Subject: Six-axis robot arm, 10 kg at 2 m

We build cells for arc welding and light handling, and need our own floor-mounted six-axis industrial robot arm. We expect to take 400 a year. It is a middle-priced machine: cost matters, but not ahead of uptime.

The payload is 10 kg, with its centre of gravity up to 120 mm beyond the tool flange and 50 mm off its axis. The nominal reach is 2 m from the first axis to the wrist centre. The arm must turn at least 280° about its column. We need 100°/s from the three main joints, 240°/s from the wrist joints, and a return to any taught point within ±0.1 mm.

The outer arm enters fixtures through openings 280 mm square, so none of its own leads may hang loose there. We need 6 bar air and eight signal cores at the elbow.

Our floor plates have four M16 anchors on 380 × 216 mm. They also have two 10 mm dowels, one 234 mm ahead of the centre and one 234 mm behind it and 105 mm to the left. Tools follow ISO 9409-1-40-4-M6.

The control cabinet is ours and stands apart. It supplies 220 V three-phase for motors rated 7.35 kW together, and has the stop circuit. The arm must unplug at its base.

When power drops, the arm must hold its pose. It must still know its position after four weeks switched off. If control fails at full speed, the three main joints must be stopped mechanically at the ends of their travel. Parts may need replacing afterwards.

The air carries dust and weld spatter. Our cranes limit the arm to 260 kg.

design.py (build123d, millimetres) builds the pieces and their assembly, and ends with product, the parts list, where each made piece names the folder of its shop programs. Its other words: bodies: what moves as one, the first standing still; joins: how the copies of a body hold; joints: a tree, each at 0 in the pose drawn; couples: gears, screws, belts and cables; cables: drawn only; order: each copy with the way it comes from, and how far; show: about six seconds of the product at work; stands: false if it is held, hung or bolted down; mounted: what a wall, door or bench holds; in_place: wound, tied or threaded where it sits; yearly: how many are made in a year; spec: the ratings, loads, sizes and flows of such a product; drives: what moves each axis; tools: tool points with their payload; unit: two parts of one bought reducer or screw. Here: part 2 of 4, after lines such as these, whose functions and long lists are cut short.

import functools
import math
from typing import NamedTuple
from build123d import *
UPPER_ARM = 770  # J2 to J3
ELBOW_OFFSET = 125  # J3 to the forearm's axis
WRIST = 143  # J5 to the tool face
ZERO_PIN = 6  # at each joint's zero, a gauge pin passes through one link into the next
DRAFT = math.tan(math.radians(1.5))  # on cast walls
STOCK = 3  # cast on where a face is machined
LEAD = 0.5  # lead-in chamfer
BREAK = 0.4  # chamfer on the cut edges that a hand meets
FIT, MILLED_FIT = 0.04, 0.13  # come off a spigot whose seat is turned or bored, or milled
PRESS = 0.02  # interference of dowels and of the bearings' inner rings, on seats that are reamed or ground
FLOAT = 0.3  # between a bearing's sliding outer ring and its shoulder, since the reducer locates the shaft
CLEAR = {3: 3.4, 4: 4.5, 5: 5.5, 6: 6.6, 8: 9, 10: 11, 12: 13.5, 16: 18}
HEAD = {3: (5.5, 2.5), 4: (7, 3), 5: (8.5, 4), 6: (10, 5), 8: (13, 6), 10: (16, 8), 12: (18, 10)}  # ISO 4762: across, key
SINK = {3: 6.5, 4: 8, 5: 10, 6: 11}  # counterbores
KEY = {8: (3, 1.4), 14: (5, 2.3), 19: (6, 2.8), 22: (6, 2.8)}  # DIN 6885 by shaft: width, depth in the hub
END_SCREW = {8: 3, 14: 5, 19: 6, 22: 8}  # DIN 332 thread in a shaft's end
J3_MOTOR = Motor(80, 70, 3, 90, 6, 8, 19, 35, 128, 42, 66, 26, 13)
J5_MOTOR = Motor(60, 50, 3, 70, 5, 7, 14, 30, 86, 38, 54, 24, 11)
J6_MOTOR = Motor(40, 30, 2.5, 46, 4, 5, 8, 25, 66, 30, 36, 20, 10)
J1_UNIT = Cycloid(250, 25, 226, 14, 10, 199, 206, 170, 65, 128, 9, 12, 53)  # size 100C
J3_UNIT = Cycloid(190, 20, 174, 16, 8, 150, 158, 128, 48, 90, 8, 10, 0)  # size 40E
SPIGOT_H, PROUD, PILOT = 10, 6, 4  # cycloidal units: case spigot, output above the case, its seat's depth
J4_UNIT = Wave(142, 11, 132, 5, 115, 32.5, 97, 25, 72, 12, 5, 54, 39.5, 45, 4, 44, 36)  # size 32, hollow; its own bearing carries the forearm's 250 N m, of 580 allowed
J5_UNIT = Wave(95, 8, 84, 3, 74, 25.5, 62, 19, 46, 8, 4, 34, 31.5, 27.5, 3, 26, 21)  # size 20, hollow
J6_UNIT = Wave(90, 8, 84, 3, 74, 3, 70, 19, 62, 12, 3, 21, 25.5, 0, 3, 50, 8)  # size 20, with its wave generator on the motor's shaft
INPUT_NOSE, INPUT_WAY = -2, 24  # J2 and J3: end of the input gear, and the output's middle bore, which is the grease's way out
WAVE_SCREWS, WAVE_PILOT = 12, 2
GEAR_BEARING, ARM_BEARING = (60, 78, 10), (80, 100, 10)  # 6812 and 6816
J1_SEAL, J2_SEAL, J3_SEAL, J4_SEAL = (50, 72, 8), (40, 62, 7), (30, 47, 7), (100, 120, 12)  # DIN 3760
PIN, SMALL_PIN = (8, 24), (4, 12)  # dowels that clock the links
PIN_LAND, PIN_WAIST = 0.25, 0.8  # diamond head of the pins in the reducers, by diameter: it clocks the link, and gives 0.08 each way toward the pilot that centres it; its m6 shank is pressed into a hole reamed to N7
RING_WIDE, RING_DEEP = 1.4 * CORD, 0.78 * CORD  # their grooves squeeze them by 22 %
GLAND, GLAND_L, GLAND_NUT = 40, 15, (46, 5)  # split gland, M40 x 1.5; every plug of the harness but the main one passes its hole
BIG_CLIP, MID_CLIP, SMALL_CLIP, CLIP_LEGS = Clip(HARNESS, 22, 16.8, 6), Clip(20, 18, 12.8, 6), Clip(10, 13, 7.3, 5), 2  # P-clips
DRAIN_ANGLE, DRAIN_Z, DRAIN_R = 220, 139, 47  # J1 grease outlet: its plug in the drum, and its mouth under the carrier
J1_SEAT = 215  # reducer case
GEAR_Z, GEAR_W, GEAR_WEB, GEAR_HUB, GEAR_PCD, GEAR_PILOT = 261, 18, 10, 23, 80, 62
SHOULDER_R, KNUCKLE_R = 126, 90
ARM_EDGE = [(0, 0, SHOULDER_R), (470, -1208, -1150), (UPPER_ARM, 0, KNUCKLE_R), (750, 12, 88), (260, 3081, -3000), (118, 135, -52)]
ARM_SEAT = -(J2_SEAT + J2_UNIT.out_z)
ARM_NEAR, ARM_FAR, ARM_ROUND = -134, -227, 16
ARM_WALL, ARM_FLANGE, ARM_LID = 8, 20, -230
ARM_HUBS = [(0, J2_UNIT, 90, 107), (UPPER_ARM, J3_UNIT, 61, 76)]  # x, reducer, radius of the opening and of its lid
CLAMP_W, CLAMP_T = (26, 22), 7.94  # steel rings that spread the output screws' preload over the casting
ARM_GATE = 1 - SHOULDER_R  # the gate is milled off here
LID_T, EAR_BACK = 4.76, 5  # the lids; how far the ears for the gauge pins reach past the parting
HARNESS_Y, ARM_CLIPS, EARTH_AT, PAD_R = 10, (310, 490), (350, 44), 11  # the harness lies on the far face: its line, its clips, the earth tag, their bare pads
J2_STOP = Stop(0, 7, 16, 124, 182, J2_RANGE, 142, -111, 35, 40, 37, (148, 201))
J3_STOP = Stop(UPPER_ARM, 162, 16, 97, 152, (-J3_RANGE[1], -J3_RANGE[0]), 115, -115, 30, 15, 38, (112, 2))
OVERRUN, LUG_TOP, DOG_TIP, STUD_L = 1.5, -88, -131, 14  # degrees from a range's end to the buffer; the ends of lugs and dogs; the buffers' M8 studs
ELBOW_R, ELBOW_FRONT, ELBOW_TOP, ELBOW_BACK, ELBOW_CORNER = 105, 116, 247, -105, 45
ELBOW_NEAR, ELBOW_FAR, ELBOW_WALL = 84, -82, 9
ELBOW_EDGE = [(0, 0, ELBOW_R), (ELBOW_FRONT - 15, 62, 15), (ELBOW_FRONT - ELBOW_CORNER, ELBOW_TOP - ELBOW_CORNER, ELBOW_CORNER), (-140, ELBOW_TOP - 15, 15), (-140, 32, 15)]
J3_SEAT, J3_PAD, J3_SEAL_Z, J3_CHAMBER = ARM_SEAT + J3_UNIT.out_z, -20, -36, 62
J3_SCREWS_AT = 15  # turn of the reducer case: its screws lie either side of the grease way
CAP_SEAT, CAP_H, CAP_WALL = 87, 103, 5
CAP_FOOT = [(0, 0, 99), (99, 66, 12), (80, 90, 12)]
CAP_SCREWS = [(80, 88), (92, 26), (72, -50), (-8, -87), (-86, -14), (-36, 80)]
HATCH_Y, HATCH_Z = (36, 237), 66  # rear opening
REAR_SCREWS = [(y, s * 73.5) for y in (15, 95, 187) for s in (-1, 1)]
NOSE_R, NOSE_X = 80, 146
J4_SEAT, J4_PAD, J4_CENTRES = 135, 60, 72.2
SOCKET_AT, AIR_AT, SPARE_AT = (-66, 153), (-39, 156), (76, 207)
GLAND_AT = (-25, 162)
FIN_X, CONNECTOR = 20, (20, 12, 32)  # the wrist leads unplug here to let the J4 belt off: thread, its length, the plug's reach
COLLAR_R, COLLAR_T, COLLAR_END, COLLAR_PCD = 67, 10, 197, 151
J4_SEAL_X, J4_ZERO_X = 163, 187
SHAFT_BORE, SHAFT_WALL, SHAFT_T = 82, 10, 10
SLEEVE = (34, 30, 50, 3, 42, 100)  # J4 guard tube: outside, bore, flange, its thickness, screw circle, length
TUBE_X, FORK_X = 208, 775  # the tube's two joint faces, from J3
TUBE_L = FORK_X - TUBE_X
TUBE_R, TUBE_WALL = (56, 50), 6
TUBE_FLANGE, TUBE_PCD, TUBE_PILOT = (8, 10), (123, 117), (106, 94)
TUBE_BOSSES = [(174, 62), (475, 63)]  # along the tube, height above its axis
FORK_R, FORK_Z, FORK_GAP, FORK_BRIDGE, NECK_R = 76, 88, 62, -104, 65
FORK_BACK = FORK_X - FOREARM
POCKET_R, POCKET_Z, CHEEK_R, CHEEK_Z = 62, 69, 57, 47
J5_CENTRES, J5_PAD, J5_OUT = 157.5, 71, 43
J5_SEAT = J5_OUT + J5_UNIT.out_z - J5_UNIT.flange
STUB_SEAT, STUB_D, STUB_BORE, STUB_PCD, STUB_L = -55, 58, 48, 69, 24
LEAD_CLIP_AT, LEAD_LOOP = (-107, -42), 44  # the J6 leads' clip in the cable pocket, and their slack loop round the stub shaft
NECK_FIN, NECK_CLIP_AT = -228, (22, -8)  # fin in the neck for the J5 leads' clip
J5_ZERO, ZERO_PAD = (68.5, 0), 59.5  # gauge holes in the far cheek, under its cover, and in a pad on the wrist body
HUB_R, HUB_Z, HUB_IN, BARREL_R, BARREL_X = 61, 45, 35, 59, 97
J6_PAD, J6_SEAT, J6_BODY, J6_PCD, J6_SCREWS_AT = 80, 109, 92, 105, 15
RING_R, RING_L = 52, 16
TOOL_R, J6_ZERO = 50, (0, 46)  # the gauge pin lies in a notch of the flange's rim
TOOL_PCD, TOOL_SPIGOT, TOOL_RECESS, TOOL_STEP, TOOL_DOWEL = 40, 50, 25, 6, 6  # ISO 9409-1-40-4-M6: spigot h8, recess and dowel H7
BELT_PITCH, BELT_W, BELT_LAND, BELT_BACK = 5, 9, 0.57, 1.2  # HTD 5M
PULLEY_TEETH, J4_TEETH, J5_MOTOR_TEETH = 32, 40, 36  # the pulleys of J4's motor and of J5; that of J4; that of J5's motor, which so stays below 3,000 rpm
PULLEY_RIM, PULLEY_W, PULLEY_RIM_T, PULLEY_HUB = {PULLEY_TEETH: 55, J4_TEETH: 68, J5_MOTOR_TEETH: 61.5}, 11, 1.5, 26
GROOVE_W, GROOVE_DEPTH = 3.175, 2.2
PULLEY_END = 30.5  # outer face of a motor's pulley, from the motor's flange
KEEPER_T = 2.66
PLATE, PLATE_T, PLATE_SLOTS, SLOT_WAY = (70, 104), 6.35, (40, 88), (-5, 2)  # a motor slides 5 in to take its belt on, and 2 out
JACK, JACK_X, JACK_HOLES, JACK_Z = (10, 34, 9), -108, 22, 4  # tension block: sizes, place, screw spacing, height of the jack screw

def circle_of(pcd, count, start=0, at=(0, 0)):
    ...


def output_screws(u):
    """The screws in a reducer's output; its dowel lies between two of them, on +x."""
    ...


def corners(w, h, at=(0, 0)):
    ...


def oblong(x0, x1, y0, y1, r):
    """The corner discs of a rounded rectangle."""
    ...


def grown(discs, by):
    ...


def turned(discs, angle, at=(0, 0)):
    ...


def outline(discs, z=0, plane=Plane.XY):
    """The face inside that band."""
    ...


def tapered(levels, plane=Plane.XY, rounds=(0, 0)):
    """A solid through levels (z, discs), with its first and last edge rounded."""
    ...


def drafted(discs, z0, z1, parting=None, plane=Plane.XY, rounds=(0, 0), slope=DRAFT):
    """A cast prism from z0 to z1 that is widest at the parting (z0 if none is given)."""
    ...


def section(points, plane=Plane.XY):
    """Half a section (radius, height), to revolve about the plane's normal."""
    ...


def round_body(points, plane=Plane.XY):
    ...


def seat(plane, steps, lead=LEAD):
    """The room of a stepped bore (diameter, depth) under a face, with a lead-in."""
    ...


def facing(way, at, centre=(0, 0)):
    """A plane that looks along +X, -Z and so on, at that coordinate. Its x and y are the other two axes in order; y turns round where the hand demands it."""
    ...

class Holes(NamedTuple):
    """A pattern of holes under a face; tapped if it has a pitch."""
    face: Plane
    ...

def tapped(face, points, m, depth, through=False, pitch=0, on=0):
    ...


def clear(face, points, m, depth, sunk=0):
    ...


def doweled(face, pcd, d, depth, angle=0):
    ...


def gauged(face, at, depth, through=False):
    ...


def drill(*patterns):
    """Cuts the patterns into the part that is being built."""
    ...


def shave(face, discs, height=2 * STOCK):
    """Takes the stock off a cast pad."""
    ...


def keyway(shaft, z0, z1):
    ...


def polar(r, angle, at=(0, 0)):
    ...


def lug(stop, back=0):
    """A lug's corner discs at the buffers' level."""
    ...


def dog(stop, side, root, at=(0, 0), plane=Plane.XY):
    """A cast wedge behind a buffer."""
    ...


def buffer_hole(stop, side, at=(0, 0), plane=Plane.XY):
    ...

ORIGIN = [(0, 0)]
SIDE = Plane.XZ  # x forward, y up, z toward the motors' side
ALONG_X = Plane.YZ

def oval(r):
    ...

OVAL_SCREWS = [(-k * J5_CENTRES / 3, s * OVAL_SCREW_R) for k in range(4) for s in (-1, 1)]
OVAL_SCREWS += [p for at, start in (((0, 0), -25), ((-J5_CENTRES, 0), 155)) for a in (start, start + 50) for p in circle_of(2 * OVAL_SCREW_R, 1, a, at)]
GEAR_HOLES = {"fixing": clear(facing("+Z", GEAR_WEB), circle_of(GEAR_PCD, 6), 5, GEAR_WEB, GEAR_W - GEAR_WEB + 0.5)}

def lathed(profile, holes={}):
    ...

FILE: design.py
# ================================================================ Upper arm
ARM_MID = (ARM_NEAR + ARM_FAR) / 2
LID_SCREWS = [circle_of(opening + lid, 6, 30) for _, _, opening, lid in ARM_HUBS]
STOPS = (J2_STOP, J3_STOP)
FAR_FACE = facing("-Z", ARM_LID)
CLAMP_FACES = [facing("-Z", ARM_SEAT - ARM_FLANGE, (x, 0)) for x, *_ in ARM_HUBS]
CLAMP_SEATS = [(u.out_pcd / 2 - w / 2 - 1, u.out_pcd / 2 + w / 2 + 1) for (_, u, _, _), w in zip(ARM_HUBS, CLAMP_W)]
ARM_ZEROS = [polar(stop.zero[0], stop.zero[1] - 90, (stop.x, 0)) for stop in STOPS]
ARM_PADS = [[(x, HARNESS_Y, PAD_R), (x, HARNESS_Y + BIG_CLIP.side, PAD_R)] for x in ARM_CLIPS] + [[(*EARTH_AT, PAD_R)]]
ARM_HOLES = {
    **{f"output {k}": clear(CLAMP_FACES[k], output_screws(u), u.out_screw, ARM_FLANGE) for k, (_, u, _, _) in enumerate(ARM_HUBS)},
    **{f"pin {k}": doweled(CLAMP_FACES[k], u.out_pcd, PIN[0] - PRESS, ARM_FLANGE) for k, (_, u, _, _) in enumerate(ARM_HUBS)},
    **{f"lid {k}": tapped(facing("-Z", ARM_LID, (x, 0)), LID_SCREWS[k], 5, 11) for k, (x, *_) in enumerate(ARM_HUBS)},
    **{f"J{k + 2} drain": tapped(face.offset(STOCK), ORIGIN, 10, ARM_FLANGE + STOCK, True, 1) for k, face in enumerate(CLAMP_FACES)},
    **{f"J{k + 2} zero": gauged(facing("+Z", ARM_NEAR - 1), at, ARM_NEAR - 1 - ARM_MID + EAR_BACK, True) for k, at in enumerate(ARM_ZEROS)},
    "clips": tapped(FAR_FACE, [(x, -HARNESS_Y - BIG_CLIP.side) for x in ARM_CLIPS], 6, ARM_WALL + STOCK, True),
    "earth": tapped(FAR_FACE, [(EARTH_AT[0], -EARTH_AT[1])], 5, ARM_WALL + STOCK, True),
}


@functools.cache
def arm_body():
    with BuildPart() as body:
        add(drafted(ARM_EDGE, ARM_FAR, ARM_NEAR, ARM_MID, rounds=(ARM_ROUND, ARM_ROUND)))
        for x, unit, _, lid in ARM_HUBS:
            add(drafted([(x, 0, unit.out / 2 + 8)], ARM_NEAR - 2, ARM_SEAT + PILOT + STOCK))
            add(drafted([(x, 0, lid)], ARM_FAR + 2, ARM_LID - STOCK))
        for stop, rim, zero in zip(STOPS, (SHOULDER_R, KNUCKLE_R), ARM_ZEROS):
            add(tapered([(z, grown(lug(stop, back), DRAFT * (stop.z - z))) for z, back in ((ARM_NEAR - ARM_ROUND, 0), (LUG_TOP, 10))], rounds=(0, 2)))
            add(drafted([(*polar(rim - 14, stop.zero[1] - 90, (stop.x, 0)), 12), (*zero, 9)], ARM_MID - EAR_BACK, ARM_NEAR - 1, ARM_MID))  # ear for the gauge pin
        for s in (-1, 1):  # two pockets leave a rib in the elbow's lug
            pocket = oblong(J3_STOP.r + 8, J3_STOP.far + 14, s * 13 - 9, s * 13 + 9, 8)
            add(drafted(turned(pocket, J3_STOP.angle, (UPPER_ARM, 0)), LUG_TOP + 1, ARM_NEAR + 2, slope=0.1), mode=Mode.SUBTRACT)
        add([drafted(pad, ARM_FAR + 2, ARM_LID - STOCK) for pad in ARM_PADS])
    return body.part


@functools.cache
def arm_room():
    with BuildPart() as room:
        add(drafted(grown(ARM_EDGE, -ARM_WALL), ARM_FAR + ARM_WALL, ARM_NEAR - ARM_WALL, ARM_MID, rounds=(ARM_ROUND - ARM_WALL, ARM_ROUND - ARM_WALL)))
        for x, unit, opening, lid in ARM_HUBS:
            add(drafted([(x, 0, unit.out / 2 + 9)], ARM_NEAR - ARM_WALL + 1, ARM_SEAT - ARM_FLANGE - STOCK, slope=0.7), mode=Mode.SUBTRACT)  # bolt flange
            add(drafted([(x, 0, lid + 4)], ARM_FAR + ARM_WALL - 1, ARM_LID + 18, slope=0.3), mode=Mode.SUBTRACT)  # rim for the lid's screws
            extrude(outline([(x, 0, opening)], ARM_LID - STOCK - 1), 26)
    return room.part


def make_upper_arm():
    with BuildPart() as arm:
        add(arm_body())
        add(arm_room(), mode=Mode.SUBTRACT)
        split(bisect_by=Plane.XY.offset(ARM_LID))
        split(bisect_by=ALONG_X.offset(ARM_GATE))
        for x, unit, *_ in ARM_HUBS:
            shave(facing("+Z", ARM_SEAT + PILOT, (x, 0)), [(0, 0, unit.out / 2 + 10)])
            add(seat(facing("+Z", ARM_SEAT + PILOT, (x, 0)), [(unit.out, PILOT)]), mode=Mode.SUBTRACT)
        for face, (inner, outer) in zip(CLAMP_FACES, CLAMP_SEATS):
            add(round_body(corners(outer - inner, 2 * STOCK, ((inner + outer) / 2, STOCK)), face), mode=Mode.SUBTRACT)
        drill(*ARM_HOLES.values())
    return arm.part


def lid(k):
    with BuildPart() as disc:
        with BuildSketch():
            Circle(ARM_HUBS[k][3])
            with Locations(*LID_SCREWS[k]):
                Circle(CLEAR[5] / 2, mode=Mode.SUBTRACT)
        extrude(amount=LID_T)
    return disc.part


def make_shoulder_lid():
    return lid(0)


def make_elbow_lid():
    return lid(1)


def clamp_ring(k):
    screws = ARM_HOLES[f"output {k}"]
    with BuildPart() as ring:
        with BuildSketch():
            Circle((ARM_HUBS[k][1].out_pcd + CLAMP_W[k]) / 2)
            Circle((ARM_HUBS[k][1].out_pcd - CLAMP_W[k]) / 2, mode=Mode.SUBTRACT)
            with Locations(*screws.points):
                Circle(screws.d / 2, mode=Mode.SUBTRACT)
        extrude(amount=CLAMP_T)
    return ring.part


def make_j2_clamp_ring():
    return clamp_ring(0)


def make_j3_clamp_ring():
    return clamp_ring(1)


# ================================================================ Elbow housing
J4_AXIS = (ELBOW_OFFSET, 0)
NOSE_FACE, J4_FACE, HATCH_FACE = facing("+X", NOSE_X, J4_AXIS), facing("+X", J4_SEAT, J4_AXIS), facing("-X", ELBOW_BACK)
J3_CASE_FACE, J3_MOTOR_FACE, CAP_FACE = facing("-Z", J3_SEAT), facing("+Z", J3_PAD), facing("+Z", CAP_SEAT)
J4_PAD_FACE = facing("-X", J4_PAD, (ELBOW_OFFSET + J4_CENTRES, 0))
FIN_FACE = facing("+X", FIN_X, J4_AXIS)
J3_CASE_R, J3_PAD_R, CAP_OPENING = J3_UNIT.od / 2 + 1, J3_MOTOR.pcd / 2 + 13, 76
HATCH = oblong(*HATCH_Y, -HATCH_Z, HATCH_Z, 10)
NOSE_STEPS = [(J4_UNIT.od + 0.5, NOSE_X - J4_SEAT), (J4_UNIT.body, NOSE_X - ELBOW_FRONT + ELBOW_WALL + 6)]
J3_CASE_STEPS = [(J3_UNIT.spigot, SPIGOT_H + 1)]
J3_MOTOR_STEPS = [(J3_MOTOR.spigot, J3_MOTOR.spigot_h + 1), (J3_SEAL[1], J3_PAD - J3_SEAL_Z), (J3_SEAL[0] + 4, 26)]
J4_SHELVES = [[(x, s * PLATE_SLOTS[1] / 2, 8.5) for x in (-PLATE_SLOTS[0] / 2, PLATE_SLOTS[0] / 2 - 3.5)] for s in (-1, 1)]
ELBOW_HOLES = {
    "J3 case": tapped(J3_CASE_FACE, circle_of(J3_UNIT.pcd, J3_UNIT.count, J3_SCREWS_AT), J3_UNIT.screw, 18),
    "J3 motor": tapped(J3_MOTOR_FACE, circle_of(J3_MOTOR.pcd, 4, 45), J3_MOTOR.screw, 14),
    "cap": tapped(CAP_FACE, CAP_SCREWS, 5, 13, True),
    "rear": tapped(HATCH_FACE, REAR_SCREWS, 5, 10),
    "J4 case": tapped(J4_FACE, circle_of(J4_UNIT.pcd, WAVE_SCREWS), J4_UNIT.screw, 16),
    "collar": tapped(NOSE_FACE, circle_of(COLLAR_PCD, 12, 15), 4, 12),
    "J4 plate": tapped(J4_PAD_FACE, corners(*PLATE_SLOTS), 5, 11),
    "socket": tapped(facing("+Z", ELBOW_NEAR, SOCKET_AT), ORIGIN, 16, ELBOW_WALL + 1, True, 1.5),
    "air": tapped(facing("+Z", ELBOW_NEAR, AIR_AT), ORIGIN, 10, ELBOW_WALL + 1, True, 1),
    "spare": tapped(facing("+Z", ELBOW_NEAR, SPARE_AT), ORIGIN, 6, 10),
    "gland": Holes(facing("-Z", ELBOW_FAR, GLAND_AT), ORIGIN, GLAND + 0.5, ELBOW_WALL + 1, through=True),
    "draw screw": clear(facing("+Y", ELBOW_TOP, (J4_PAD - PLATE_T / 2, 0)), ORIGIN, 3, ELBOW_WALL + 1),
    "connector": tapped(FIN_FACE, ORIGIN, CONNECTOR[0], ELBOW_WALL, True, 1.5),
    "J3 fill": tapped(facing("-Y", -ELBOW_R, (0, -58)), ORIGIN, 10, 14, pitch=1, on=48),
    "J3 zero": gauged(facing("-Z", DOG_TIP), polar(J3_STOP.zero[0], -J3_STOP.zero[1]), 10),
    "lower buffer": buffer_hole(J3_STOP, 1),
    "upper buffer": buffer_hole(J3_STOP, -1),
}


@functools.cache
def elbow_body():
    with BuildPart() as body:
        add(drafted(ELBOW_EDGE, ELBOW_FAR, ELBOW_NEAR, 0, rounds=(9, 9)))
        for s in (-1, 1):
            split(bisect_by=Plane((ELBOW_BACK - STOCK - 1.5, 0, 0), z_dir=(1, 0, s * DRAFT)))
        revolve(section([(0, -50), (NOSE_R - 1, -50), (NOSE_R, 2), (0, 9)], NOSE_FACE), Axis(NOSE_FACE.origin, NOSE_FACE.z_dir))
        add(drafted(grown(CAP_FOOT, 0.6), ELBOW_NEAR - 12, CAP_SEAT + STOCK))
        add(drafted([(0, 0, J3_CASE_R)], ELBOW_FAR + 8, J3_SEAT - STOCK))
        add([dog(J3_STOP, 1, 0), dog(J3_STOP, -1, ELBOW_FAR + 2)])
        add(drafted([(0, 0, J3_CHAMBER)], J3_SEAT - STOCK - 1, J3_SEAL_Z - 8, rounds=(0, 4)), mode=Mode.SUBTRACT)  # J3 gear chamber
    return body.part


@functools.cache
def elbow_room():
    with BuildPart() as room:
        add(drafted(grown(ELBOW_EDGE, -ELBOW_WALL), ELBOW_FAR + ELBOW_WALL, ELBOW_NEAR - ELBOW_WALL, 0, rounds=(3, 3)))
        split(bisect_by=ALONG_X.offset(ELBOW_BACK + 16))
        revolve(section([(0, ELBOW_FAR), (ELBOW_R + 2, ELBOW_FAR), (ELBOW_R - 4, J3_SEAT + 27), (J3_CHAMBER + 14, J3_SEAT + 27), (J3_CHAMBER + 9, J3_SEAT + 32), (J3_CHAMBER + 8, J3_PAD - 1, 4),
                         (J3_PAD_R + 3, J3_PAD - 1), (J3_PAD_R, J3_PAD + STOCK), (0, J3_PAD + STOCK)]), Axis.Z, mode=Mode.SUBTRACT)  # J3 flange and motor pedestal
        extrude(outline(oblong(-12, 12, -ELBOW_R - 5, -J3_CHAMBER, 5), ELBOW_FAR), 34, mode=Mode.SUBTRACT)  # land for the grease way
        for edge in J4_SHELVES:  # for the J4 motor plate
            extrude(outline(edge, STOCK, J4_PAD_FACE), ELBOW_FRONT - J4_PAD + STOCK, dir=(1, 0, 0), mode=Mode.SUBTRACT)
        extrude(outline([(-10, ELBOW_FAR, 2), (10, ELBOW_FAR, 2), (0, 0, 17)], 0, FIN_FACE), ELBOW_WALL, dir=(-1, 0, 0), mode=Mode.SUBTRACT)  # fin for the wrist connector
        extrude(outline([(*SPARE_AT, 9)], ELBOW_NEAR), -18, mode=Mode.SUBTRACT)
        extrude(outline(HATCH, 8, HATCH_FACE), 25, dir=(1, 0, 0))
        extrude(outline([(0, 0, CAP_OPENING)], ELBOW_NEAR - ELBOW_WALL - 4), 21)
        extrude(outline([(0, 0, J4_UNIT.body / 2 - STOCK)], 10, NOSE_FACE), 56, dir=(-1, 0, 0))
    return room.part


def make_elbow_housing():
    with BuildPart() as elbow:
        add(elbow_body())
        add(elbow_room(), mode=Mode.SUBTRACT)
        split(bisect_by=ALONG_X.offset(ELBOW_BACK))
        split(bisect_by=ALONG_X.offset(NOSE_X), keep=Keep.BOTTOM)
        split(bisect_by=Plane.XY.offset(CAP_SEAT), keep=Keep.BOTTOM)
        shave(J3_CASE_FACE, [(0, 0, J3_CASE_R + 1)])
        shave(J3_MOTOR_FACE, [(0, 0, J3_PAD_R + 5)])
        for edge in J4_SHELVES:
            shave(J4_PAD_FACE, grown(edge, 1))
        for face, steps in ((NOSE_FACE, NOSE_STEPS), (J3_CASE_FACE, J3_CASE_STEPS), (J3_MOTOR_FACE, J3_MOTOR_STEPS)):
            add(seat(face, steps), mode=Mode.SUBTRACT)
        drill(*ELBOW_HOLES.values())
    return elbow.part


# ================================================================ J4 collar, shaft and guard tube (z along the forearm)
COLLAR_L, COLLAR_RECESS, SEAL_SEAT = COLLAR_END - NOSE_X, J4_UNIT.screw + 0.5, J4_SEAL_X - NOSE_X  # it is centred on the reducer's body, and holds only the seal
COLLAR_SECTION = [(NOSE_STEPS[0][0] / 2, 0, LEAD), (NOSE_R, 0, LEAD), (NOSE_R, COLLAR_T, LEAD), (COLLAR_R, COLLAR_T), (COLLAR_R, COLLAR_L, LEAD), (J4_SEAL[1] / 2 + 0.5, COLLAR_L, LEAD),
                  (J4_SEAL[1] / 2 + 0.5, SEAL_SEAT + J4_SEAL[2] + 2), (J4_SEAL[1] / 2, SEAL_SEAT + J4_SEAL[2]), (J4_SEAL[1] / 2, SEAL_SEAT), (J4_UNIT.body / 2, SEAL_SEAT, 0.3),
                  (J4_UNIT.body / 2, COLLAR_RECESS, LEAD), (NOSE_STEPS[0][0] / 2, COLLAR_RECESS)]
COLLAR_HOLES = {
    "fixing": clear(facing("+Z", COLLAR_T), ELBOW_HOLES["collar"].points, 4, COLLAR_T),
    "zero": gauged(facing("-X", -COLLAR_R, (0, J4_ZERO_X - NOSE_X)), (0, 0), COLLAR_R - J4_SEAL[1] / 2, True),
}
J4_OUT = J4_SEAT + J4_UNIT.out_z
SHAFT_L = TUBE_X - J4_OUT
SHAFT_SECTION = [(J4_UNIT.out / 2, -WAVE_PILOT, 0.3), (J4_SEAL[0] / 2, -WAVE_PILOT, 0.8), (J4_SEAL[0] / 2, SHAFT_L - SHAFT_T), (COLLAR_R, SHAFT_L - SHAFT_T, LEAD), (COLLAR_R, SHAFT_L, LEAD),
                 (TUBE_PILOT[0] / 2, SHAFT_L, LEAD), (TUBE_PILOT[0] / 2, SHAFT_L - PILOT), (SHAFT_BORE / 2, SHAFT_L - PILOT, 1), (SHAFT_BORE / 2, SHAFT_WALL), (SLEEVE[0] / 2, SHAFT_WALL, LEAD),
                 (SLEEVE[0] / 2, 0, LEAD), (J4_UNIT.out / 2, 0)]
SHAFT_HOLES = {
    "output": clear(facing("+Z", SHAFT_WALL), output_screws(J4_UNIT), J4_UNIT.out_screw, SHAFT_WALL),
    "output pin": doweled(facing("+Z", SHAFT_WALL), J4_UNIT.out_pcd, SMALL_PIN[0] - PRESS, SHAFT_WALL),
    "guard": tapped(facing("+Z", SHAFT_WALL), circle_of(SLEEVE[4], 3, 15), 3, SHAFT_WALL, True),
    "tube": tapped(facing("+Z", SHAFT_L), circle_of(TUBE_PCD[0], 12, 15), 5, SHAFT_T, True),
    "pin": doweled(facing("+Z", SHAFT_L), TUBE_PCD[0], SMALL_PIN[0] - PRESS, SHAFT_T),
    "zero": gauged(facing("-X", -J4_SEAL[0] / 2, (0, J4_ZERO_X - J4_OUT)), (0, 0), 5),
}
SLEEVE_SECTION = [(SLEEVE[1] / 2, -SLEEVE[5], LEAD), ((SLEEVE[0] - FIT) / 2, -SLEEVE[5], LEAD), ((SLEEVE[0] - FIT) / 2, 0), (SLEEVE[2] / 2, 0, 0.3), (SLEEVE[2] / 2, SLEEVE[3], 0.3), (SLEEVE[1] / 2, SLEEVE[3], 1)]
SLEEVE_HOLES = {"fixing": clear(facing("+Z", SLEEVE[3]), SHAFT_HOLES["guard"].points, 3, SLEEVE[3])}


def make_collar():
    return lathed(COLLAR_SECTION, COLLAR_HOLES)


def make_forearm_shaft():
    return lathed(SHAFT_SECTION, SHAFT_HOLES)


def make_j4_guard_tube():
    return lathed(SLEEVE_SECTION, SLEEVE_HOLES)


# ================================================================ Forearm tube (x from its rear joint face)
TUBE_SPIGOT = PILOT - 0.5
TUBE_ENDS = [facing("-X", 0), facing("+X", TUBE_L)]
TUBE_HOLES = {
    "rear": clear(TUBE_ENDS[0], SHAFT_HOLES["tube"].points, 5, TUBE_FLANGE[0]),
    "front": clear(TUBE_ENDS[1], circle_of(TUBE_PCD[1], 8, 22.5), 6, TUBE_FLANGE[1]),
    **{f"pin {k}": doweled(TUBE_ENDS[k], TUBE_PCD[k], SMALL_PIN[0], TUBE_FLANGE[k]) for k in (0, 1)},
    **{f"boss {k}": tapped(facing("+Y", top, (x, 0)), ORIGIN, 6, 9) for k, (x, top) in enumerate(TUBE_BOSSES)},
}


@functools.cache
def tube_body():
    (r0, r1), (t0, t1), past = TUBE_R, TUBE_FLANGE, TUBE_SPIGOT + 2
    with BuildPart() as body:
        revolve(section([(0, -past - 7), (COLLAR_R, -past), (COLLAR_R, t0 + 1.5), (r0, t0 + 3), (r1, TUBE_L - t1 - 3.5), (COLLAR_R, TUBE_L - t1 - 1.5), (COLLAR_R, TUBE_L + past), (0, TUBE_L + past + 7)], ALONG_X), Axis.X)
        for x, top in TUBE_BOSSES:  # for a welding hose's clamps
            add(drafted([(x, 0, 10)], r1 - TUBE_WALL, top, plane=Plane((0, 0, 0), x_dir=(1, 0, 0), z_dir=(0, 1, 0)), rounds=(0, 2), slope=0.08))
    return body.part


@functools.cache
def tube_room():
    with BuildPart() as room:
        r0, r1 = (r - TUBE_WALL for r in TUBE_R)
        revolve(section([(0, -14), (r0 - 2, -14), (r0 - 2, 10), (r0, 24), (r1, TUBE_L - 24), (r1 - 2, TUBE_L - 10), (r1 - 2, TUBE_L + 14), (0, TUBE_L + 14)], ALONG_X), Axis.X)
        for x, top in TUBE_BOSSES:
            add(drafted([(x, 0, 13)], TUBE_R[0] - 2, top - 17, plane=Plane((0, 0, 0), x_dir=(1, 0, 0), z_dir=(0, 1, 0)), slope=0.5), mode=Mode.SUBTRACT)
    return room.part


def make_forearm_tube():
    with BuildPart() as tube:
        add(tube_body())
        add(tube_room(), mode=Mode.SUBTRACT)
        for face, pilot, thick, r in zip(TUBE_ENDS, TUBE_PILOT, TUBE_FLANGE, TUBE_R):
            spigot, axis = (pilot - MILLED_FIT) / 2, Axis(face.origin, face.z_dir)
            revolve(section([(0, TUBE_SPIGOT), (spigot, TUBE_SPIGOT, LEAD), (spigot, 0), (COLLAR_R - BREAK, 0), (COLLAR_R + 2, -BREAK - 2), (COLLAR_R + 2, 12), (0, 12)], face), axis, mode=Mode.SUBTRACT)
            revolve(section([(r + 0.5, -thick), (COLLAR_R - BREAK, -thick), (COLLAR_R + 2, BREAK + 2 - thick), (COLLAR_R + 2, -thick - 4), (r + 0.5, -thick - 4)], face), axis, mode=Mode.SUBTRACT)  # seat of the screw heads
        drill(*TUBE_HOLES.values())
    return tube.part


# ================================================================ Wrist fork
FORK_FACE, J5_FACE, J5_PAD_FACE = facing("-X", FORK_BACK), facing("+Z", POCKET_Z), facing("+Z", J5_PAD, (-J5_CENTRES, 0))
STUB_FACE, NECK_FIN_FACE = facing("-Z", -POCKET_Z), facing("-X", NECK_FIN, NECK_CLIP_AT)
J5_STEPS = [(J5_UNIT.od + 2, POCKET_Z - J5_SEAT), (J5_UNIT.body, POCKET_Z - CHEEK_Z + 1)]
STUB_STEPS = [(ARM_BEARING[1], POCKET_Z + STUB_SEAT + FLOAT), (ARM_BEARING[1] - 7, POCKET_Z - CHEEK_Z + 1)]
FORK_STEPS = [(TUBE_PILOT[1], PILOT)]
J5_PAD_EDGE = oblong(-30, JACK_X + J5_CENTRES + 12, -53, 53, 14)
J5_WINDOW = oblong(-J5_CENTRES - 48, -J5_CENTRES + 35, -35, 35, 8)

FORK_HOLES = {
    "tube": tapped(FORK_FACE, TUBE_HOLES["front"].points, 6, 14),
    "pin": Holes(FORK_FACE, TUBE_HOLES["pin 1"].points, SMALL_PIN[0] - PRESS, 9, reamed=True),
    "near cover": tapped(facing("+Z", FORK_Z), OVAL_SCREWS, 4, 9),
    "far cover": tapped(facing("-Z", -FORK_Z), OVAL_SCREWS, 4, 9),
    "J5 case": tapped(facing("+Z", J5_SEAT), circle_of(J5_UNIT.pcd, WAVE_SCREWS), J5_UNIT.screw, J5_SEAT - CHEEK_Z, True),
    "J5 plate": tapped(J5_PAD_FACE, corners(*PLATE_SLOTS), 5, J5_PAD - FORK_GAP + 2, True),
    "jack": tapped(facing("+Z", J5_PAD, (JACK_X, 0)), [(0, s * JACK_HOLES / 2) for s in (-1, 1)], 4, 9),
    "clip": tapped(STUB_FACE, [(LEAD_CLIP_AT[0], -LEAD_CLIP_AT[1] - SMALL_CLIP.side)], 5, 8),
    "neck clip": tapped(NECK_FIN_FACE, [(0, -SMALL_CLIP.side)], 5, 8, True),
    "zero": gauged(facing("-Z", -FORK_Z), J5_ZERO, FORK_Z - FORK_GAP, True),
}
FORK_SLOT = oblong(FORK_BRIDGE, FORK_R + 60, -FORK_GAP, FORK_GAP, 14)  # seen from below


@functools.cache
def fork_body():
    with BuildPart() as body:
        add(drafted(oval(FORK_R), -FORK_Z - STOCK, FORK_Z + STOCK, 0))
        with BuildSketch(ALONG_X.offset(FORK_BACK + 10)):
            Circle(NECK_R)
        with BuildSketch(ALONG_X.offset(FORK_BACK + 50)):
            Ellipse(NECK_R + 1, NECK_R + 5)
        with BuildSketch(ALONG_X.offset(-J5_CENTRES)):
            Ellipse(FORK_R - 3, FORK_Z - 4)
        loft()
        revolve(section([(0, 9), (COLLAR_R, 2), (COLLAR_R, -9), (NECK_R - 3, -14), (0, -14)], FORK_FACE), Axis.X)
        for s in (-1, 1):  # belt pocket and cable pocket
            add(drafted(oval(POCKET_R), s * (FORK_Z + STOCK), s * POCKET_Z, rounds=(0, 3)), mode=Mode.SUBTRACT)
        add(drafted(turned(J5_PAD_EDGE, 0, (-J5_CENTRES, 0)), POCKET_Z - 1, J5_PAD + STOCK))
    return body.part


@functools.cache
def fork_slot():
    """The room between the cheeks."""
    with BuildPart() as slot:
        extrude(outline(FORK_SLOT, 0, SIDE), FORK_R + 30, both=True)
        for s in (-1, 1):
            add(drafted([(0, 0, CHEEK_R + 2)], s * (FORK_GAP + 1), s * CHEEK_Z, slope=0.15), mode=Mode.SUBTRACT)
    return slot.part


@functools.cache
def fork_room():
    with BuildPart() as room:
        add(tapered([(z, [(-J5_CENTRES, 0, FORK_R - 10), (FORK_BRIDGE - 20, -FORK_R + 22, 11), (FORK_BRIDGE - 20, FORK_R - 22, 11)]) for z in (-FORK_GAP + 1, FORK_GAP - 1)], rounds=(5, 5)))
        revolve(section([(0, 10), (TUBE_PILOT[1] / 2 - 4, 10), (TUBE_PILOT[1] / 2 - 4, -18), (NECK_R - 9, -30), (NECK_R - 8, -90), (0, -90)], FORK_FACE), Axis.X)
        extrude(outline(J5_WINDOW), J5_PAD + STOCK + 1, both=True)
        extrude(outline([(0, -2, 8), (0, -NECK_R, 8)], 0, NECK_FIN_FACE), 8, dir=(1, 0, 0), mode=Mode.SUBTRACT)
    return room.part


def make_wrist_fork():
    with BuildPart() as fork:
        add(fork_body())
        add(fork_slot(), mode=Mode.SUBTRACT)
        add(fork_room(), mode=Mode.SUBTRACT)
        split(bisect_by=ALONG_X.offset(FORK_BACK))
        split(bisect_by=Plane.XY.offset(FORK_Z), keep=Keep.BOTTOM)
        split(bisect_by=Plane.XY.offset(-FORK_Z))
        shave(J5_PAD_FACE, grown(J5_PAD_EDGE, 1))
        for face, steps in ((J5_FACE, J5_STEPS), (STUB_FACE, STUB_STEPS), (FORK_FACE, FORK_STEPS)):
            add(seat(face, steps), mode=Mode.SUBTRACT)
        drill(*FORK_HOLES.values())
    return fork.part


# ================================================================ Wrist body and J6
HUB_EDGE = [(0, 0, HUB_R), (BARREL_X - 30, -BARREL_R + 14, 12), (BARREL_X - 30, BARREL_R - 14, 12)]
BARREL_FACE, HUB_NEAR, HUB_FAR, HUB_INSIDE = facing("+X", BARREL_X), facing("+Z", HUB_Z), facing("-Z", -HUB_Z), facing("-Z", HUB_IN)
HUB_PAD_R = ARM_BEARING[0] / 2
BARREL_STEPS, HUB_NEAR_STEPS, HUB_FAR_STEPS = [(J6_BODY, BARREL_X - J6_PAD + 1)], [(J5_UNIT.out, HUB_Z - J5_OUT)], [(STUB_D, HUB_Z - HUB_IN + 2)]
BODY_HOLES = {
    "output": clear(HUB_INSIDE, output_screws(J5_UNIT), J5_UNIT.out_screw, J5_OUT - HUB_IN),
    "pin": doweled(HUB_INSIDE, J5_UNIT.out_pcd, SMALL_PIN[0] - PRESS, J5_OUT - HUB_IN),
    "zero": gauged(facing("-Z", -ZERO_PAD), J5_ZERO, 8),
    "stub": tapped(HUB_FAR, circle_of(STUB_PCD, 6), 4, HUB_Z - HUB_IN + 1, True),
    "housing": tapped(BARREL_FACE, circle_of(J6_PCD, 8, 22.5), 4, 10),
}


@functools.cache
def wrist_body():
    with BuildPart() as body:
        add(drafted(HUB_EDGE, -HUB_Z + 2, HUB_Z - 2, 0, rounds=(8, 8)))
        revolve(section([(0, 8), (BARREL_R, 2), (BARREL_R, -24), (HUB_Z - 5, -42), (0, -42)], BARREL_FACE), Axis.X)
        for s in (-1, 1):
            add(drafted([(0, 0, HUB_PAD_R)], s * (HUB_Z - 3), s * (HUB_Z + STOCK)))
        add(drafted([(*J5_ZERO, 7)], 5 - HUB_Z, -ZERO_PAD))
    return body.part


@functools.cache
def wrist_room():
    with BuildPart() as room:
        add(drafted(grown(HUB_EDGE, -6), -HUB_IN, HUB_IN + 1, 0, rounds=(4, 4)))
        split(bisect_by=ALONG_X.offset(BARREL_X - 31), keep=Keep.BOTTOM)
        add(drafted([(0, 0, STUB_D / 2 - 0.7)], HUB_IN + 2, HUB_IN - 2, slope=0.5), mode=Mode.SUBTRACT)  # pad for the screw heads, faced all over
        revolve(section([(0, 10), (J6_BODY / 2 - STOCK, 10), (J6_BODY / 2 - STOCK, -30), (HUB_IN - 4, -42), (0, -42)], BARREL_FACE), Axis.X)
    return room.part


def make_wrist_body():
    with BuildPart() as body:
        add(wrist_body())
        add(wrist_room(), mode=Mode.SUBTRACT)
        split(bisect_by=ALONG_X.offset(BARREL_X), keep=Keep.BOTTOM)
        for face in (HUB_NEAR, HUB_FAR):
            shave(face, [(0, 0, HUB_PAD_R + 2)])
        shave(HUB_INSIDE, [(0, 0, STUB_D / 2 - 1)])
        for face, steps in ((BARREL_FACE, BARREL_STEPS), (HUB_NEAR, HUB_NEAR_STEPS), (HUB_FAR, HUB_FAR_STEPS)):
            add(seat(face, steps), mode=Mode.SUBTRACT)
        drill(*BODY_HOLES.values())
    return body.part


JOURNAL, STUB_SHOULDER = ARM_BEARING[0] + PRESS, -STUB_SEAT + ARM_BEARING[2] - HUB_Z
STUB_SECTION = [(STUB_BORE / 2, -PILOT, 1), ((STUB_D - FIT) / 2, -PILOT, LEAD), ((STUB_D - FIT) / 2, 0), (JOURNAL / 2, 0, 1), (JOURNAL / 2, STUB_SHOULDER), (ARM_BEARING[0] / 2 + 2.5, STUB_SHOULDER, 0.3),
                (ARM_BEARING[0] / 2 + 2.5, STUB_L, LEAD), (STUB_BORE / 2, STUB_L, 2)]
STUB_HOLES = {"fixing": clear(facing("+Z", STUB_L), BODY_HOLES["stub"].points, 4, STUB_L)}
HOUSING_L, HOUSING_STEP, HOUSING_GRIP = J6_SEAT - J6_PAD, BARREL_X - J6_PAD, 7
HOUSING_SECTION = [(J6_MOTOR.spigot / 2, 0, LEAD), ((J6_BODY - FIT) / 2, 0, 1), ((J6_BODY - FIT) / 2, HOUSING_STEP), (BARREL_R, HOUSING_STEP, 1), (BARREL_R, HOUSING_L, 1), (J6_UNIT.body / 2, HOUSING_L, LEAD),
                   (J6_UNIT.body / 2, HOUSING_L - J6_UNIT.depth - 0.5), (J6_UNIT.shaft / 2 + 3, HOUSING_L - J6_UNIT.depth - 0.5, LEAD), (J6_UNIT.shaft / 2 + 3, HOUSING_STEP - 1), (J6_MOTOR.spigot / 2, HOUSING_STEP - 1)]
HOUSING_HOLES = {
    "fixing": clear(facing("+Z", HOUSING_STEP + HOUSING_GRIP), BODY_HOLES["housing"].points, 4, HOUSING_GRIP, 6),
    "unit": tapped(facing("+Z", HOUSING_L), circle_of(J6_UNIT.pcd, WAVE_SCREWS, J6_SCREWS_AT), J6_UNIT.screw, 9),
    "motor": tapped(facing("-Z", 0), circle_of(J6_MOTOR.pcd, 4, 45), J6_MOTOR.screw, 9),
}
RING_SECTION = [(J6_UNIT.od / 2 + 0.2, 0.3, LEAD), (RING_R, 0.3, LEAD), (RING_R, RING_L, 1), (J6_UNIT.body / 2 + 0.05, RING_L, LEAD), (J6_UNIT.body / 2 + 0.05, J6_UNIT.flange, LEAD), (J6_UNIT.od / 2 + 0.2, J6_UNIT.flange)]
RING_HOLES = {
    "fixing": clear(facing("+Z", RING_L - 3.5), HOUSING_HOLES["unit"].points, 3, RING_L - 3.5 - J6_UNIT.flange, 4),
    "zero": gauged(facing("+Z", RING_L), J6_ZERO, 5),
}
TOOL_T = WRIST - J6_SEAT - J6_UNIT.out_z  # the flange closes the reducer's grease chamber, so the tool's holes are blind
TOOL_DISC, SPIGOT_R = TOOL_T - TOOL_STEP, (TOOL_SPIGOT - FIT / 2) / 2
TOOL_SECTION = [(0, 0), (J6_UNIT.out / 2, 0), (J6_UNIT.out / 2, -WAVE_PILOT, 0.3), (TOOL_R, -WAVE_PILOT, LEAD), (TOOL_R, TOOL_DISC, 3), (SPIGOT_R, TOOL_DISC), (SPIGOT_R, TOOL_T, LEAD),
                (TOOL_RECESS / 2, TOOL_T, LEAD), (TOOL_RECESS / 2, TOOL_DISC), (0, TOOL_DISC)]
TOOL_NOTCH = [(*J6_ZERO, ZERO_PIN / 2), (0, TOOL_R + ZERO_PIN, ZERO_PIN / 2)]
TOOL_HOLES = {
    "fixing": clear(facing("+Z", TOOL_DISC - 3.5), output_screws(J6_UNIT), J6_UNIT.out_screw, TOOL_DISC - 3.5, 4),
    "pin": doweled(facing("+Z", TOOL_DISC), J6_UNIT.out_pcd, SMALL_PIN[0] - PRESS, TOOL_DISC),
    "tool": tapped(facing("+Z", TOOL_T), circle_of(TOOL_PCD, 4, 45), 6, 9),
    "dowel": Holes(facing("+Z", TOOL_T), circle_of(TOOL_PCD, 1), TOOL_DOWEL, 8, reamed=True),
}


def make_stub_shaft():
    return lathed(STUB_SECTION, STUB_HOLES)


def make_j6_housing():
    return lathed(HOUSING_SECTION, HOUSING_HOLES)


def make_j6_ring():
    return lathed(RING_SECTION, RING_HOLES)


def make_tool_flange():
    with BuildPart() as flange:
        revolve(section(TOOL_SECTION), Axis.Z)
        extrude(outline(TOOL_NOTCH), TOOL_T, both=True, mode=Mode.SUBTRACT)
        drill(*TOOL_HOLES.values())
    return flange.part


# ================================================================ Belt stages (a pulley's outer face is z = 0)
def pitch_radius(count):
    return count * BELT_PITCH / (2 * math.pi)


def groove_radius(count):
    """To the centre of a groove's round floor."""
    return pitch_radius(count) - BELT_LAND - GROOVE_DEPTH + GROOVE_W / 2


def pulley_section(count, hub, length, inside):
    back, r, rim = -PULLEY_W - PULLEY_RIM_T, pitch_radius(count) - BELT_LAND, PULLEY_RIM[count] / 2
    behind = [(hub / 2, -length, LEAD), (hub / 2, back)] if length > -back else []
    return [*behind, (rim, back, 0.3), (rim, -PULLEY_W, 0.3), (r, -PULLEY_W), (r, 0, 0.3), *inside]


def input_pulley(count, unit, web):
    """Teeth, section and screw holes of a pulley that is centred on a strain wave unit's input end."""
    length = web + 5
    inside = [(unit.bore / 2, 0, LEAD), (unit.bore / 2, -web), (unit.end / 2, -web), (unit.end / 2, -length, LEAD)]
    return count, pulley_section(count, unit.end + 6, length, inside), {"fixing": clear(Plane.XY, circle_of(unit.end_pcd, 6), unit.end_screw, web)}


MOTOR_PULLEY_L = PULLEY_END - J5_MOTOR.spigot_h - 1
MOTOR_PULLEY, J5_MOTOR_PULLEY = ((count, pulley_section(count, PULLEY_HUB, MOTOR_PULLEY_L, [(J5_MOTOR.shaft / 2, 0, LEAD), (J5_MOTOR.shaft / 2, -MOTOR_PULLEY_L, LEAD)]))
                                 for count in (PULLEY_TEETH, J5_MOTOR_TEETH))
J4_FLANGE = J4_PAD - PLATE_T  # the J4 motor's flange
J4_PULLEY_X, J5_PULLEY_Z = J4_FLANGE + PULLEY_END - PULLEY_W, J5_PAD + PULLEY_END
J4_WEB, J5_WEB = J4_SEAT - J4_UNIT.end_z - J4_PULLEY_X, J5_PULLEY_Z - J5_SEAT - J5_UNIT.flange - J5_UNIT.end_z
J4_PULLEY, J5_PULLEY = input_pulley(J4_TEETH, J4_UNIT, J4_WEB), input_pulley(PULLEY_TEETH, J5_UNIT, J5_WEB)


def pulley(count, profile, holes={}, shaft=0):
    with BuildPart() as wheel:
        revolve(section(profile), Axis.Z)
        with BuildSketch():
            with PolarLocations(groove_radius(count) + 1, count):
                SlotCenterToCenter(2, GROOVE_W)
        extrude(amount=-PULLEY_W + 0.2, mode=Mode.SUBTRACT)
        if shaft:
            add(keyway(shaft, -MOTOR_PULLEY_L, 0), mode=Mode.SUBTRACT)
        if holes:
            drill(*holes.values())
    return wheel.part


def make_motor_pulley():
    return pulley(*MOTOR_PULLEY, shaft=J5_MOTOR.shaft)


def make_j5_motor_pulley():
    return pulley(*J5_MOTOR_PULLEY, shaft=J5_MOTOR.shaft)


def make_j4_pulley():
    return pulley(*J4_PULLEY)


def make_j5_pulley():
    return pulley(*J5_PULLEY)


def keeper(count):
    with BuildPart() as disc:  # holds the pulley on its shaft, and is its outer rim
        with BuildSketch():
            Circle(PULLEY_RIM[count] / 2)
            Circle(CLEAR[5] / 2, mode=Mode.SUBTRACT)
        extrude(amount=KEEPER_T)
    return disc.part


def make_pulley_keeper():
    return keeper(PULLEY_TEETH)


def make_j5_pulley_keeper():
    return keeper(J5_MOTOR_TEETH)


PLATE_EDGE = oblong(-PLATE[0] / 2, PLATE[0] / 2, -PLATE[1] / 2, PLATE[1] / 2, 12)
PLATE_CUTS = [[(x + end, y, CLEAR[5] / 2) for end in SLOT_WAY] for x, y in corners(*PLATE_SLOTS)]  # +x points along the belt
PLATE_HOLES = {
    "motor": tapped(facing("+Z", PLATE_T), circle_of(J5_MOTOR.pcd, 4, 45), J5_MOTOR.screw, PLATE_T, True),
    "draw screw": tapped(facing("-X", -PLATE[0] / 2, (0, PLATE_T / 2)), ORIGIN, 3, (PLATE[0] - J5_MOTOR.spigot) / 2, True),
}
JACK_EDGE = oblong(-JACK[0] / 2, JACK[0] / 2, -JACK[1] / 2, JACK[1] / 2, 2)
JACK_BLOCK_HOLES = {
    "fixing": clear(facing("+Z", JACK[2]), FORK_HOLES["jack"].points, 4, JACK[2]),
    "jack": tapped(facing("+X", JACK[0] / 2, (0, JACK_Z)), ORIGIN, 3, JACK[0], True),
}


def make_motor_plate():
    with BuildPart() as plate:
        extrude(outline(PLATE_EDGE), PLATE_T)
        for cut in [[(0, 0, J5_MOTOR.spigot / 2)], *PLATE_CUTS]:
            extrude(outline(cut), PLATE_T, mode=Mode.SUBTRACT)
        drill(*PLATE_HOLES.values())
    return plate.part


def make_tension_block():
    with BuildPart() as block:
        extrude(outline(JACK_EDGE), JACK[2])
        drill(*JACK_BLOCK_HOLES.values())
    return block.part


# ================================================================ Servo motors, bought (the flange's face is z = 0, the shaft points to +z, the plugs stand on +y)
def motor_block(m, z0, z1):
    """A length of the square frame, notched at the corners for the screws."""
    inner = m.pcd / 2 / math.sqrt(2) - HEAD[m.screw][0] / 2 - 0.02 * m.frame
    with BuildSketch(Plane.XY.offset(z0)) as frame:
        Rectangle(m.frame, m.frame)
        with Locations(*corners(2 * inner + m.frame / 2, 2 * inner + m.frame / 2)):
            RectangleRounded(m.frame / 2, m.frame / 2, 0.05 * m.frame, mode=Mode.SUBTRACT)
    extrude(frame.sketch, z1 - z0)


def rotor_section(m, gap=0.0):
    collar, core, back = m.shaft / 2 + 3 + gap, 0.26 * m.frame + 8 * gap, -m.stator_l + 8 - gap
    return [(0, -m.stator_l - m.brake_l - m.cap_l / 2 - gap), (m.shaft / 2 + gap, -m.stator_l - m.brake_l - m.cap_l / 2 - gap), (m.shaft / 2 + gap, back), (core, back),
            (core, -m.flange - 6 + gap), (collar, -m.flange - 6 + gap), (collar, m.spigot_h + 1), (0, m.spigot_h + 1)]


def make_motor_stator(m):
    with BuildPart() as stator:
        extrude(outline(oblong(-m.frame / 2, m.frame / 2, -m.frame / 2, m.frame / 2, 0.07 * m.frame)), -m.flange)
        motor_block(m, -m.stator_l, -m.flange)
        revolve(section([(0, 0), ((m.spigot - FIT) / 2, 0), ((m.spigot - FIT) / 2, m.spigot_h, LEAD), (0, m.spigot_h)]), Axis.Z)
        revolve(section(rotor_section(m, 0.05)), Axis.Z, mode=Mode.SUBTRACT)
        with Locations(*circle_of(m.pcd, 4, 45)):
            Cylinder(CLEAR[m.screw] / 2, 2 * m.flange, mode=Mode.SUBTRACT)
    return stator.part


def make_motor_brake(m):
    with BuildPart() as brake:
        motor_block(m, -m.stator_l - m.brake_l, -m.stator_l)
        chamfer(brake.faces().sort_by(Axis.Z)[-1].edges(), 0.6)
        revolve(section(rotor_section(m, 0.05)), Axis.Z, mode=Mode.SUBTRACT)
    return brake.part


def make_motor_encoder(m):
    top = -m.stator_l - m.brake_l
    with BuildPart() as cap:
        add(drafted([(0, 0, m.cap / 2)], top, top - m.cap_l, rounds=(0, m.cap / 16), slope=0.08))
        with Locations((0, plug_spots(m)[1][1] / 2, top - m.cap_l / 2)):
            Box(m.plug, plug_spots(m)[1][1], 0.7 * m.cap_l)
        revolve(section(rotor_section(m, 0.05)), Axis.Z, mode=Mode.SUBTRACT)
    return cap.part


def make_motor_rotor(m):
    width, depth = KEY[m.shaft]
    with BuildPart() as rotor:
        revolve(section(rotor_section(m)), Axis.Z)
        revolve(section([(0, 0), (m.shaft / 2 - 0.01, 0), (m.shaft / 2 - 0.01, m.shaft_l, LEAD), (0, m.shaft_l)]), Axis.Z)
        with BuildSketch(Plane.YZ.offset(m.shaft / 2 - 1.5)):  # its key
            with Locations((0, 0.65 * m.shaft_l)):
                SlotOverall(0.5 * m.shaft_l, width - 0.02, rotation=90)
        extrude(amount=depth + 1.3)
        drill(shaft_thread(m))
    return rotor.part


def shaft_thread(m):
    return tapped(facing("+Z", m.shaft_l), ORIGIN, END_SCREW[m.shaft], 2.4 * END_SCREW[m.shaft])


def plug_spots(m):
    """Size, height and place along the motor of the power plug and the encoder plug."""
    return [(m.plug, m.frame / 2, 13 - m.stator_l), (0.7 * m.plug, m.cap / 2 + 3, -m.stator_l - m.brake_l - m.cap_l / 2)]


def plug_place(m, k, flip=False):
    return Pos(0, *plug_spots(m)[k][1:]) * Rot(0, 180 * flip, 0)


def plug_reach(m, k):
    size = plug_spots(m)[k][0]
    return (2.6 if size > 20 else 1.8) * size, 0.58 * size


def make_motor_plug(m, k):
    size, (length, high) = plug_spots(m)[k][0], plug_reach(m, k)
    with BuildPart() as plug:  # a keyed angle plug
        revolve(section([(0, 0), (size / 2, 0), (size / 2, 1.05 * size, 0.15 * size), (0, 1.05 * size)], facing("+Y", 0)), Axis.Y)
        revolve(section([(0, 0), (0.38 * size, 0), (0.38 * size, 0.55 * length), (0.44 * size, 0.55 * length), (0.44 * size, 0.85 * length), (0.32 * size, length), (0, length)], facing("+X", 0, (high, 0))), Axis((0, high, 0), (1, 0, 0)))
    return plug.part


# ================================================================ Reducers, bought (the case's seat is z = 0, the output looks to +z)
def ring_radii(u):
    """Middle radii of the O-rings on a cycloidal unit's case and output."""
    return u.spigot // 2 + 4, u.out_pcd // 2 - 10


def ring_groove(r, z, way):
    revolve(section(corners(RING_WIDE, RING_DEEP, (r, z + way * RING_DEEP / 2))), Axis.Z, mode=Mode.SUBTRACT)


def carrier_side(u, gap=0.0):
    """The output's rim, with the track of its angular-contact bearings."""
    r = u.out / 2 - FIT / 2 + gap
    return [(r, 4 - gap), (r + 5, 4 - gap), (r + 5, u.out_z - 16 + gap), (r, u.out_z - 16 + gap)]


def make_cycloid_case(u):
    bore, spigot = u.out / 2 + 0.03, (u.spigot - FIT) / 2
    with BuildPart() as case:
        revolve(section([(bore, -SPIGOT_H), (spigot, -SPIGOT_H, 1), (spigot, 0), (u.od / 2, 0, 1), (u.od / 2, u.flange, 1), (u.body / 2, u.flange), (u.body / 2, u.out_z - PROUD, 1.5),
                         (bore, u.out_z - PROUD), *carrier_side(u, 0.05)[::-1]]), Axis.Z)
        ring_groove(ring_radii(u)[0], 0, 1)
        drill(clear(facing("+Z", u.flange), circle_of(u.pcd, u.count), u.screw, u.flange))
    return case.part


def carrier_threads(u):
    return tapped(facing("+Z", u.out_z), output_screws(u), u.out_screw, 2 * u.out_screw)


def output_pin(u, pin):
    return Holes(facing("+Z", u.out_z), circle_of(u.out_pcd, 1), pin[0], pin[1] / 2)


def make_cycloid_output(u):
    r, sun = (u.out - FIT) / 2, 39 if u.bore else 10
    planet = 22 if u.bore else round(0.19 * u.out)
    middle = [(u.bore / 2, u.out_z), (u.bore / 2, 20.05), (35.05, 20.05), (35.05, -6)] if u.bore else [(INPUT_WAY / 2, u.out_z), (INPUT_WAY / 2, -6)]
    with BuildPart() as output:
        revolve(section([(r, -6), *carrier_side(u), (r, u.out_z, 1), *middle]), Axis.Z)
        with BuildSketch(Plane.XY.offset(-6)):  # spur gears of the crankshafts
            with PolarLocations(sun + planet + 0.3, 3):
                Circle(planet)
        extrude(amount=-11)
        ring_groove(ring_radii(u)[1], u.out_z, -1)
        drill(carrier_threads(u), output_pin(u, PIN))
        if u.bore:  # the grease's way past the cranks and discs is drawn as one hole
            drill(Holes(facing("+Z", u.out_z), [polar(DRAIN_R, 180 - DRAIN_ANGLE)], 8, u.out_z + 7, through=True))
    return output.part


SLEEVE_THREADS = tapped(facing("-Z", J1_SEAT - GEAR_Z), GEAR_HOLES["fixing"].points, 5, 12, True)


def make_j1_input_sleeve():
    top, bore, pilot = J1_SEAT - GEAR_Z, J1_UNIT.bore / 2, (GEAR_PILOT - FIT) / 2
    with BuildPart() as sleeve:
        revolve(section([(bore, top - 3.5), (pilot, top - 3.5, LEAD), (pilot, top), (48, top, LEAD), (48, top + 12), (35, top + 12), (35, -18), (39, -18), (39, -6.05), (35, -6.05), (35, 20), (bore, 20)]), Axis.Z)
        drill(SLEEVE_THREADS)
    return sleeve.part


def make_input_gear(m, seal, gap):
    """The cycloidal unit's input gear, bored and keyed for a motor whose flange lies gap from the seat; a draw bolt pulls it onto the shaft's collar."""
    start, end, bolt = m.spigot_h + 1 - gap, m.shaft_l + 2 - gap, CLEAR[END_SCREW[m.shaft]] / 2
    with BuildPart() as gear:
        revolve(section([(m.shaft / 2, start, LEAD), (seal[0] / 2, start, 1), (seal[0] / 2, -18, 1), (10, -18), (10, INPUT_NOSE, LEAD), (bolt, INPUT_NOSE), (bolt, end), (m.shaft / 2, end)]), Axis.Z)
        add(keyway(m.shaft, start, end), mode=Mode.SUBTRACT)
    return gear.part


def wave_rim(u, gap=0.0):
    r = (u.out - FIT) / 2 + gap
    return [(r + 2, 2 - gap), (r + 2, 6 + gap), (r, 6 + gap)]


def wave_track(u, gap=0.0):
    """The wave generator on the input shaft."""
    r = u.shaft / 2 + gap
    return [(r, -10 - gap), (r + 8, -10 - gap), (r + 8, -2 + gap), (r, -2 + gap)]


def wave_threads(u, part):
    if part == "output":
        return tapped(facing("+Z", u.out_z), output_screws(u), u.out_screw, 2.5 * u.out_screw)
    return tapped(facing("-Z", -u.end_z), circle_of(u.end_pcd, 6), u.end_screw, 2.5 * u.end_screw)


def make_wave_housing(u):
    body, bore, shaft = (u.body - FIT) / 2, u.end / 2 + 0.03, u.shaft / 2 + 0.05
    inside = [*wave_track(u, 0.05)[::-1], (shaft, -14.95), (bore, -14.95), (bore, -u.depth)] if u.end_pcd else [(shaft, -u.depth)]
    with BuildPart() as housing:
        revolve(section([(body, -u.depth, 0.8), (body, 0), (u.od / 2, 0, 0.3), (u.od / 2, u.flange, 0.3), (body, u.flange), (body, u.out_z - 4, 0.8), (u.out / 2 + 0.03, u.out_z - 4),
                         *wave_rim(u, 0.05)[::-1], (shaft, 1.95), *inside]), Axis.Z)
        drill(clear(facing("+Z", u.flange), circle_of(u.pcd, WAVE_SCREWS), u.screw, u.flange))
    return housing.part


def make_wave_output(u):
    with BuildPart() as output:
        revolve(section([(u.shaft / 2 + 0.05, 2), *wave_rim(u), ((u.out - FIT) / 2, u.out_z, LEAD), (u.shaft / 2 + 0.05, u.out_z)]), Axis.Z)
        drill(wave_threads(u, "output"), output_pin(u, SMALL_PIN))
    return output.part


GENERATOR_FLOOR, GENERATOR_WEB = J6_MOTOR.shaft_l + 0.5 - HOUSING_L, 4


def make_wave_generator(u):
    """Keyed on the motor's shaft, and drawn onto its collar by an end screw."""
    top, bolt = GENERATOR_FLOOR + GENERATOR_WEB, CLEAR[u.end_screw] / 2
    with BuildPart() as generator:
        revolve(section([(u.bore / 2, -u.end_z, 0.3), (u.end / 2, -u.end_z, LEAD), (u.end / 2, -2), (u.shaft / 2, -2, LEAD), (u.shaft / 2, u.flange, LEAD), (SINK[u.end_screw], u.flange), (SINK[u.end_screw], top),
                         (bolt, top), (bolt, GENERATOR_FLOOR), (u.bore / 2, GENERATOR_FLOOR)]), Axis.Z)
        add(keyway(u.bore, -u.end_z, GENERATOR_FLOOR), mode=Mode.SUBTRACT)
    return generator.part


def make_wave_input(u):
    end = (u.end - FIT) / 2
    with BuildPart() as shaft:
        revolve(section([(u.bore / 2, -u.end_z, 0.3), (end, -u.end_z, LEAD), (end, -15), (u.shaft / 2, -15), *wave_track(u), (u.shaft / 2, u.out_z - 1), (u.bore / 2, u.out_z - 1)]), Axis.Z)
        drill(wave_threads(u, "input"))
    return shaft.part


# ================================================================ Other bought parts
@functools.cache
def make_screw(m, length, button=False):
    head, key = (1.9 * m, max(HEAD[m][1] - 1, 2)) if button else HEAD[m]
    high, tip = (0.55 if button else 1) * m, min(0.12 * m, 0.6)
    crown = [(head / 2, 0.08 * m), (0.43 * head, 0.24 * m), (0.22 * head, high)] if button else [(head / 2, high, 0.1 * m)]
    with BuildPart() as screw:
        revolve(section([(0, -length), (m / 2, -length, tip), (m / 2, 0), (head / 2, 0), *crown, (0, high)]), Axis.Z)
        with BuildSketch(Plane.XY.offset(high)):
            RegularPolygon(key / 2, 6, major_radius=False)
        extrude(amount=-0.55 * high, mode=Mode.SUBTRACT)
    return screw.part


@functools.cache
def make_washer(bore, od, thick):
    return lathed([(bore / 2, 0), (od / 2, 0), (od / 2, thick), (bore / 2, thick)])


@functools.cache
def make_dowel(d, length):
    return lathed([(0, 0), (d / 2, 0, 0.1 * d), (d / 2, length, 0.1 * d), (0, length)])


def make_diamond_pin(d, length):
    """Its round shank is pressed into the link, with the relieved sides of the head (along x) toward the joint's axis."""
    head, land, waist = (d - FIT) / 2, PIN_LAND * d / 2, PIN_WAIST * d / 2
    with BuildPart() as pin:
        revolve(section([(0, 0), (head, 0, 0.1 * d), (head, length / 2), (d / 2, length / 2), (d / 2, length, 0.1 * d), (0, length)]), Axis.Z)
        with BuildSketch():
            Circle(d)
            Polygon((waist, 0), (land, head), (-land, head), (-waist, 0), (-land, -head), (land, -head), align=None, mode=Mode.SUBTRACT)
        extrude(amount=length / 2, mode=Mode.SUBTRACT)
    return pin.part


def make_lock_nut(thread, across, thick):
    with BuildPart() as nut:
        with BuildSketch():
            RegularPolygon(across / 2, 6, major_radius=False)
            Circle(thread / 2, mode=Mode.SUBTRACT)
        extrude(amount=thick)
    return nut.part
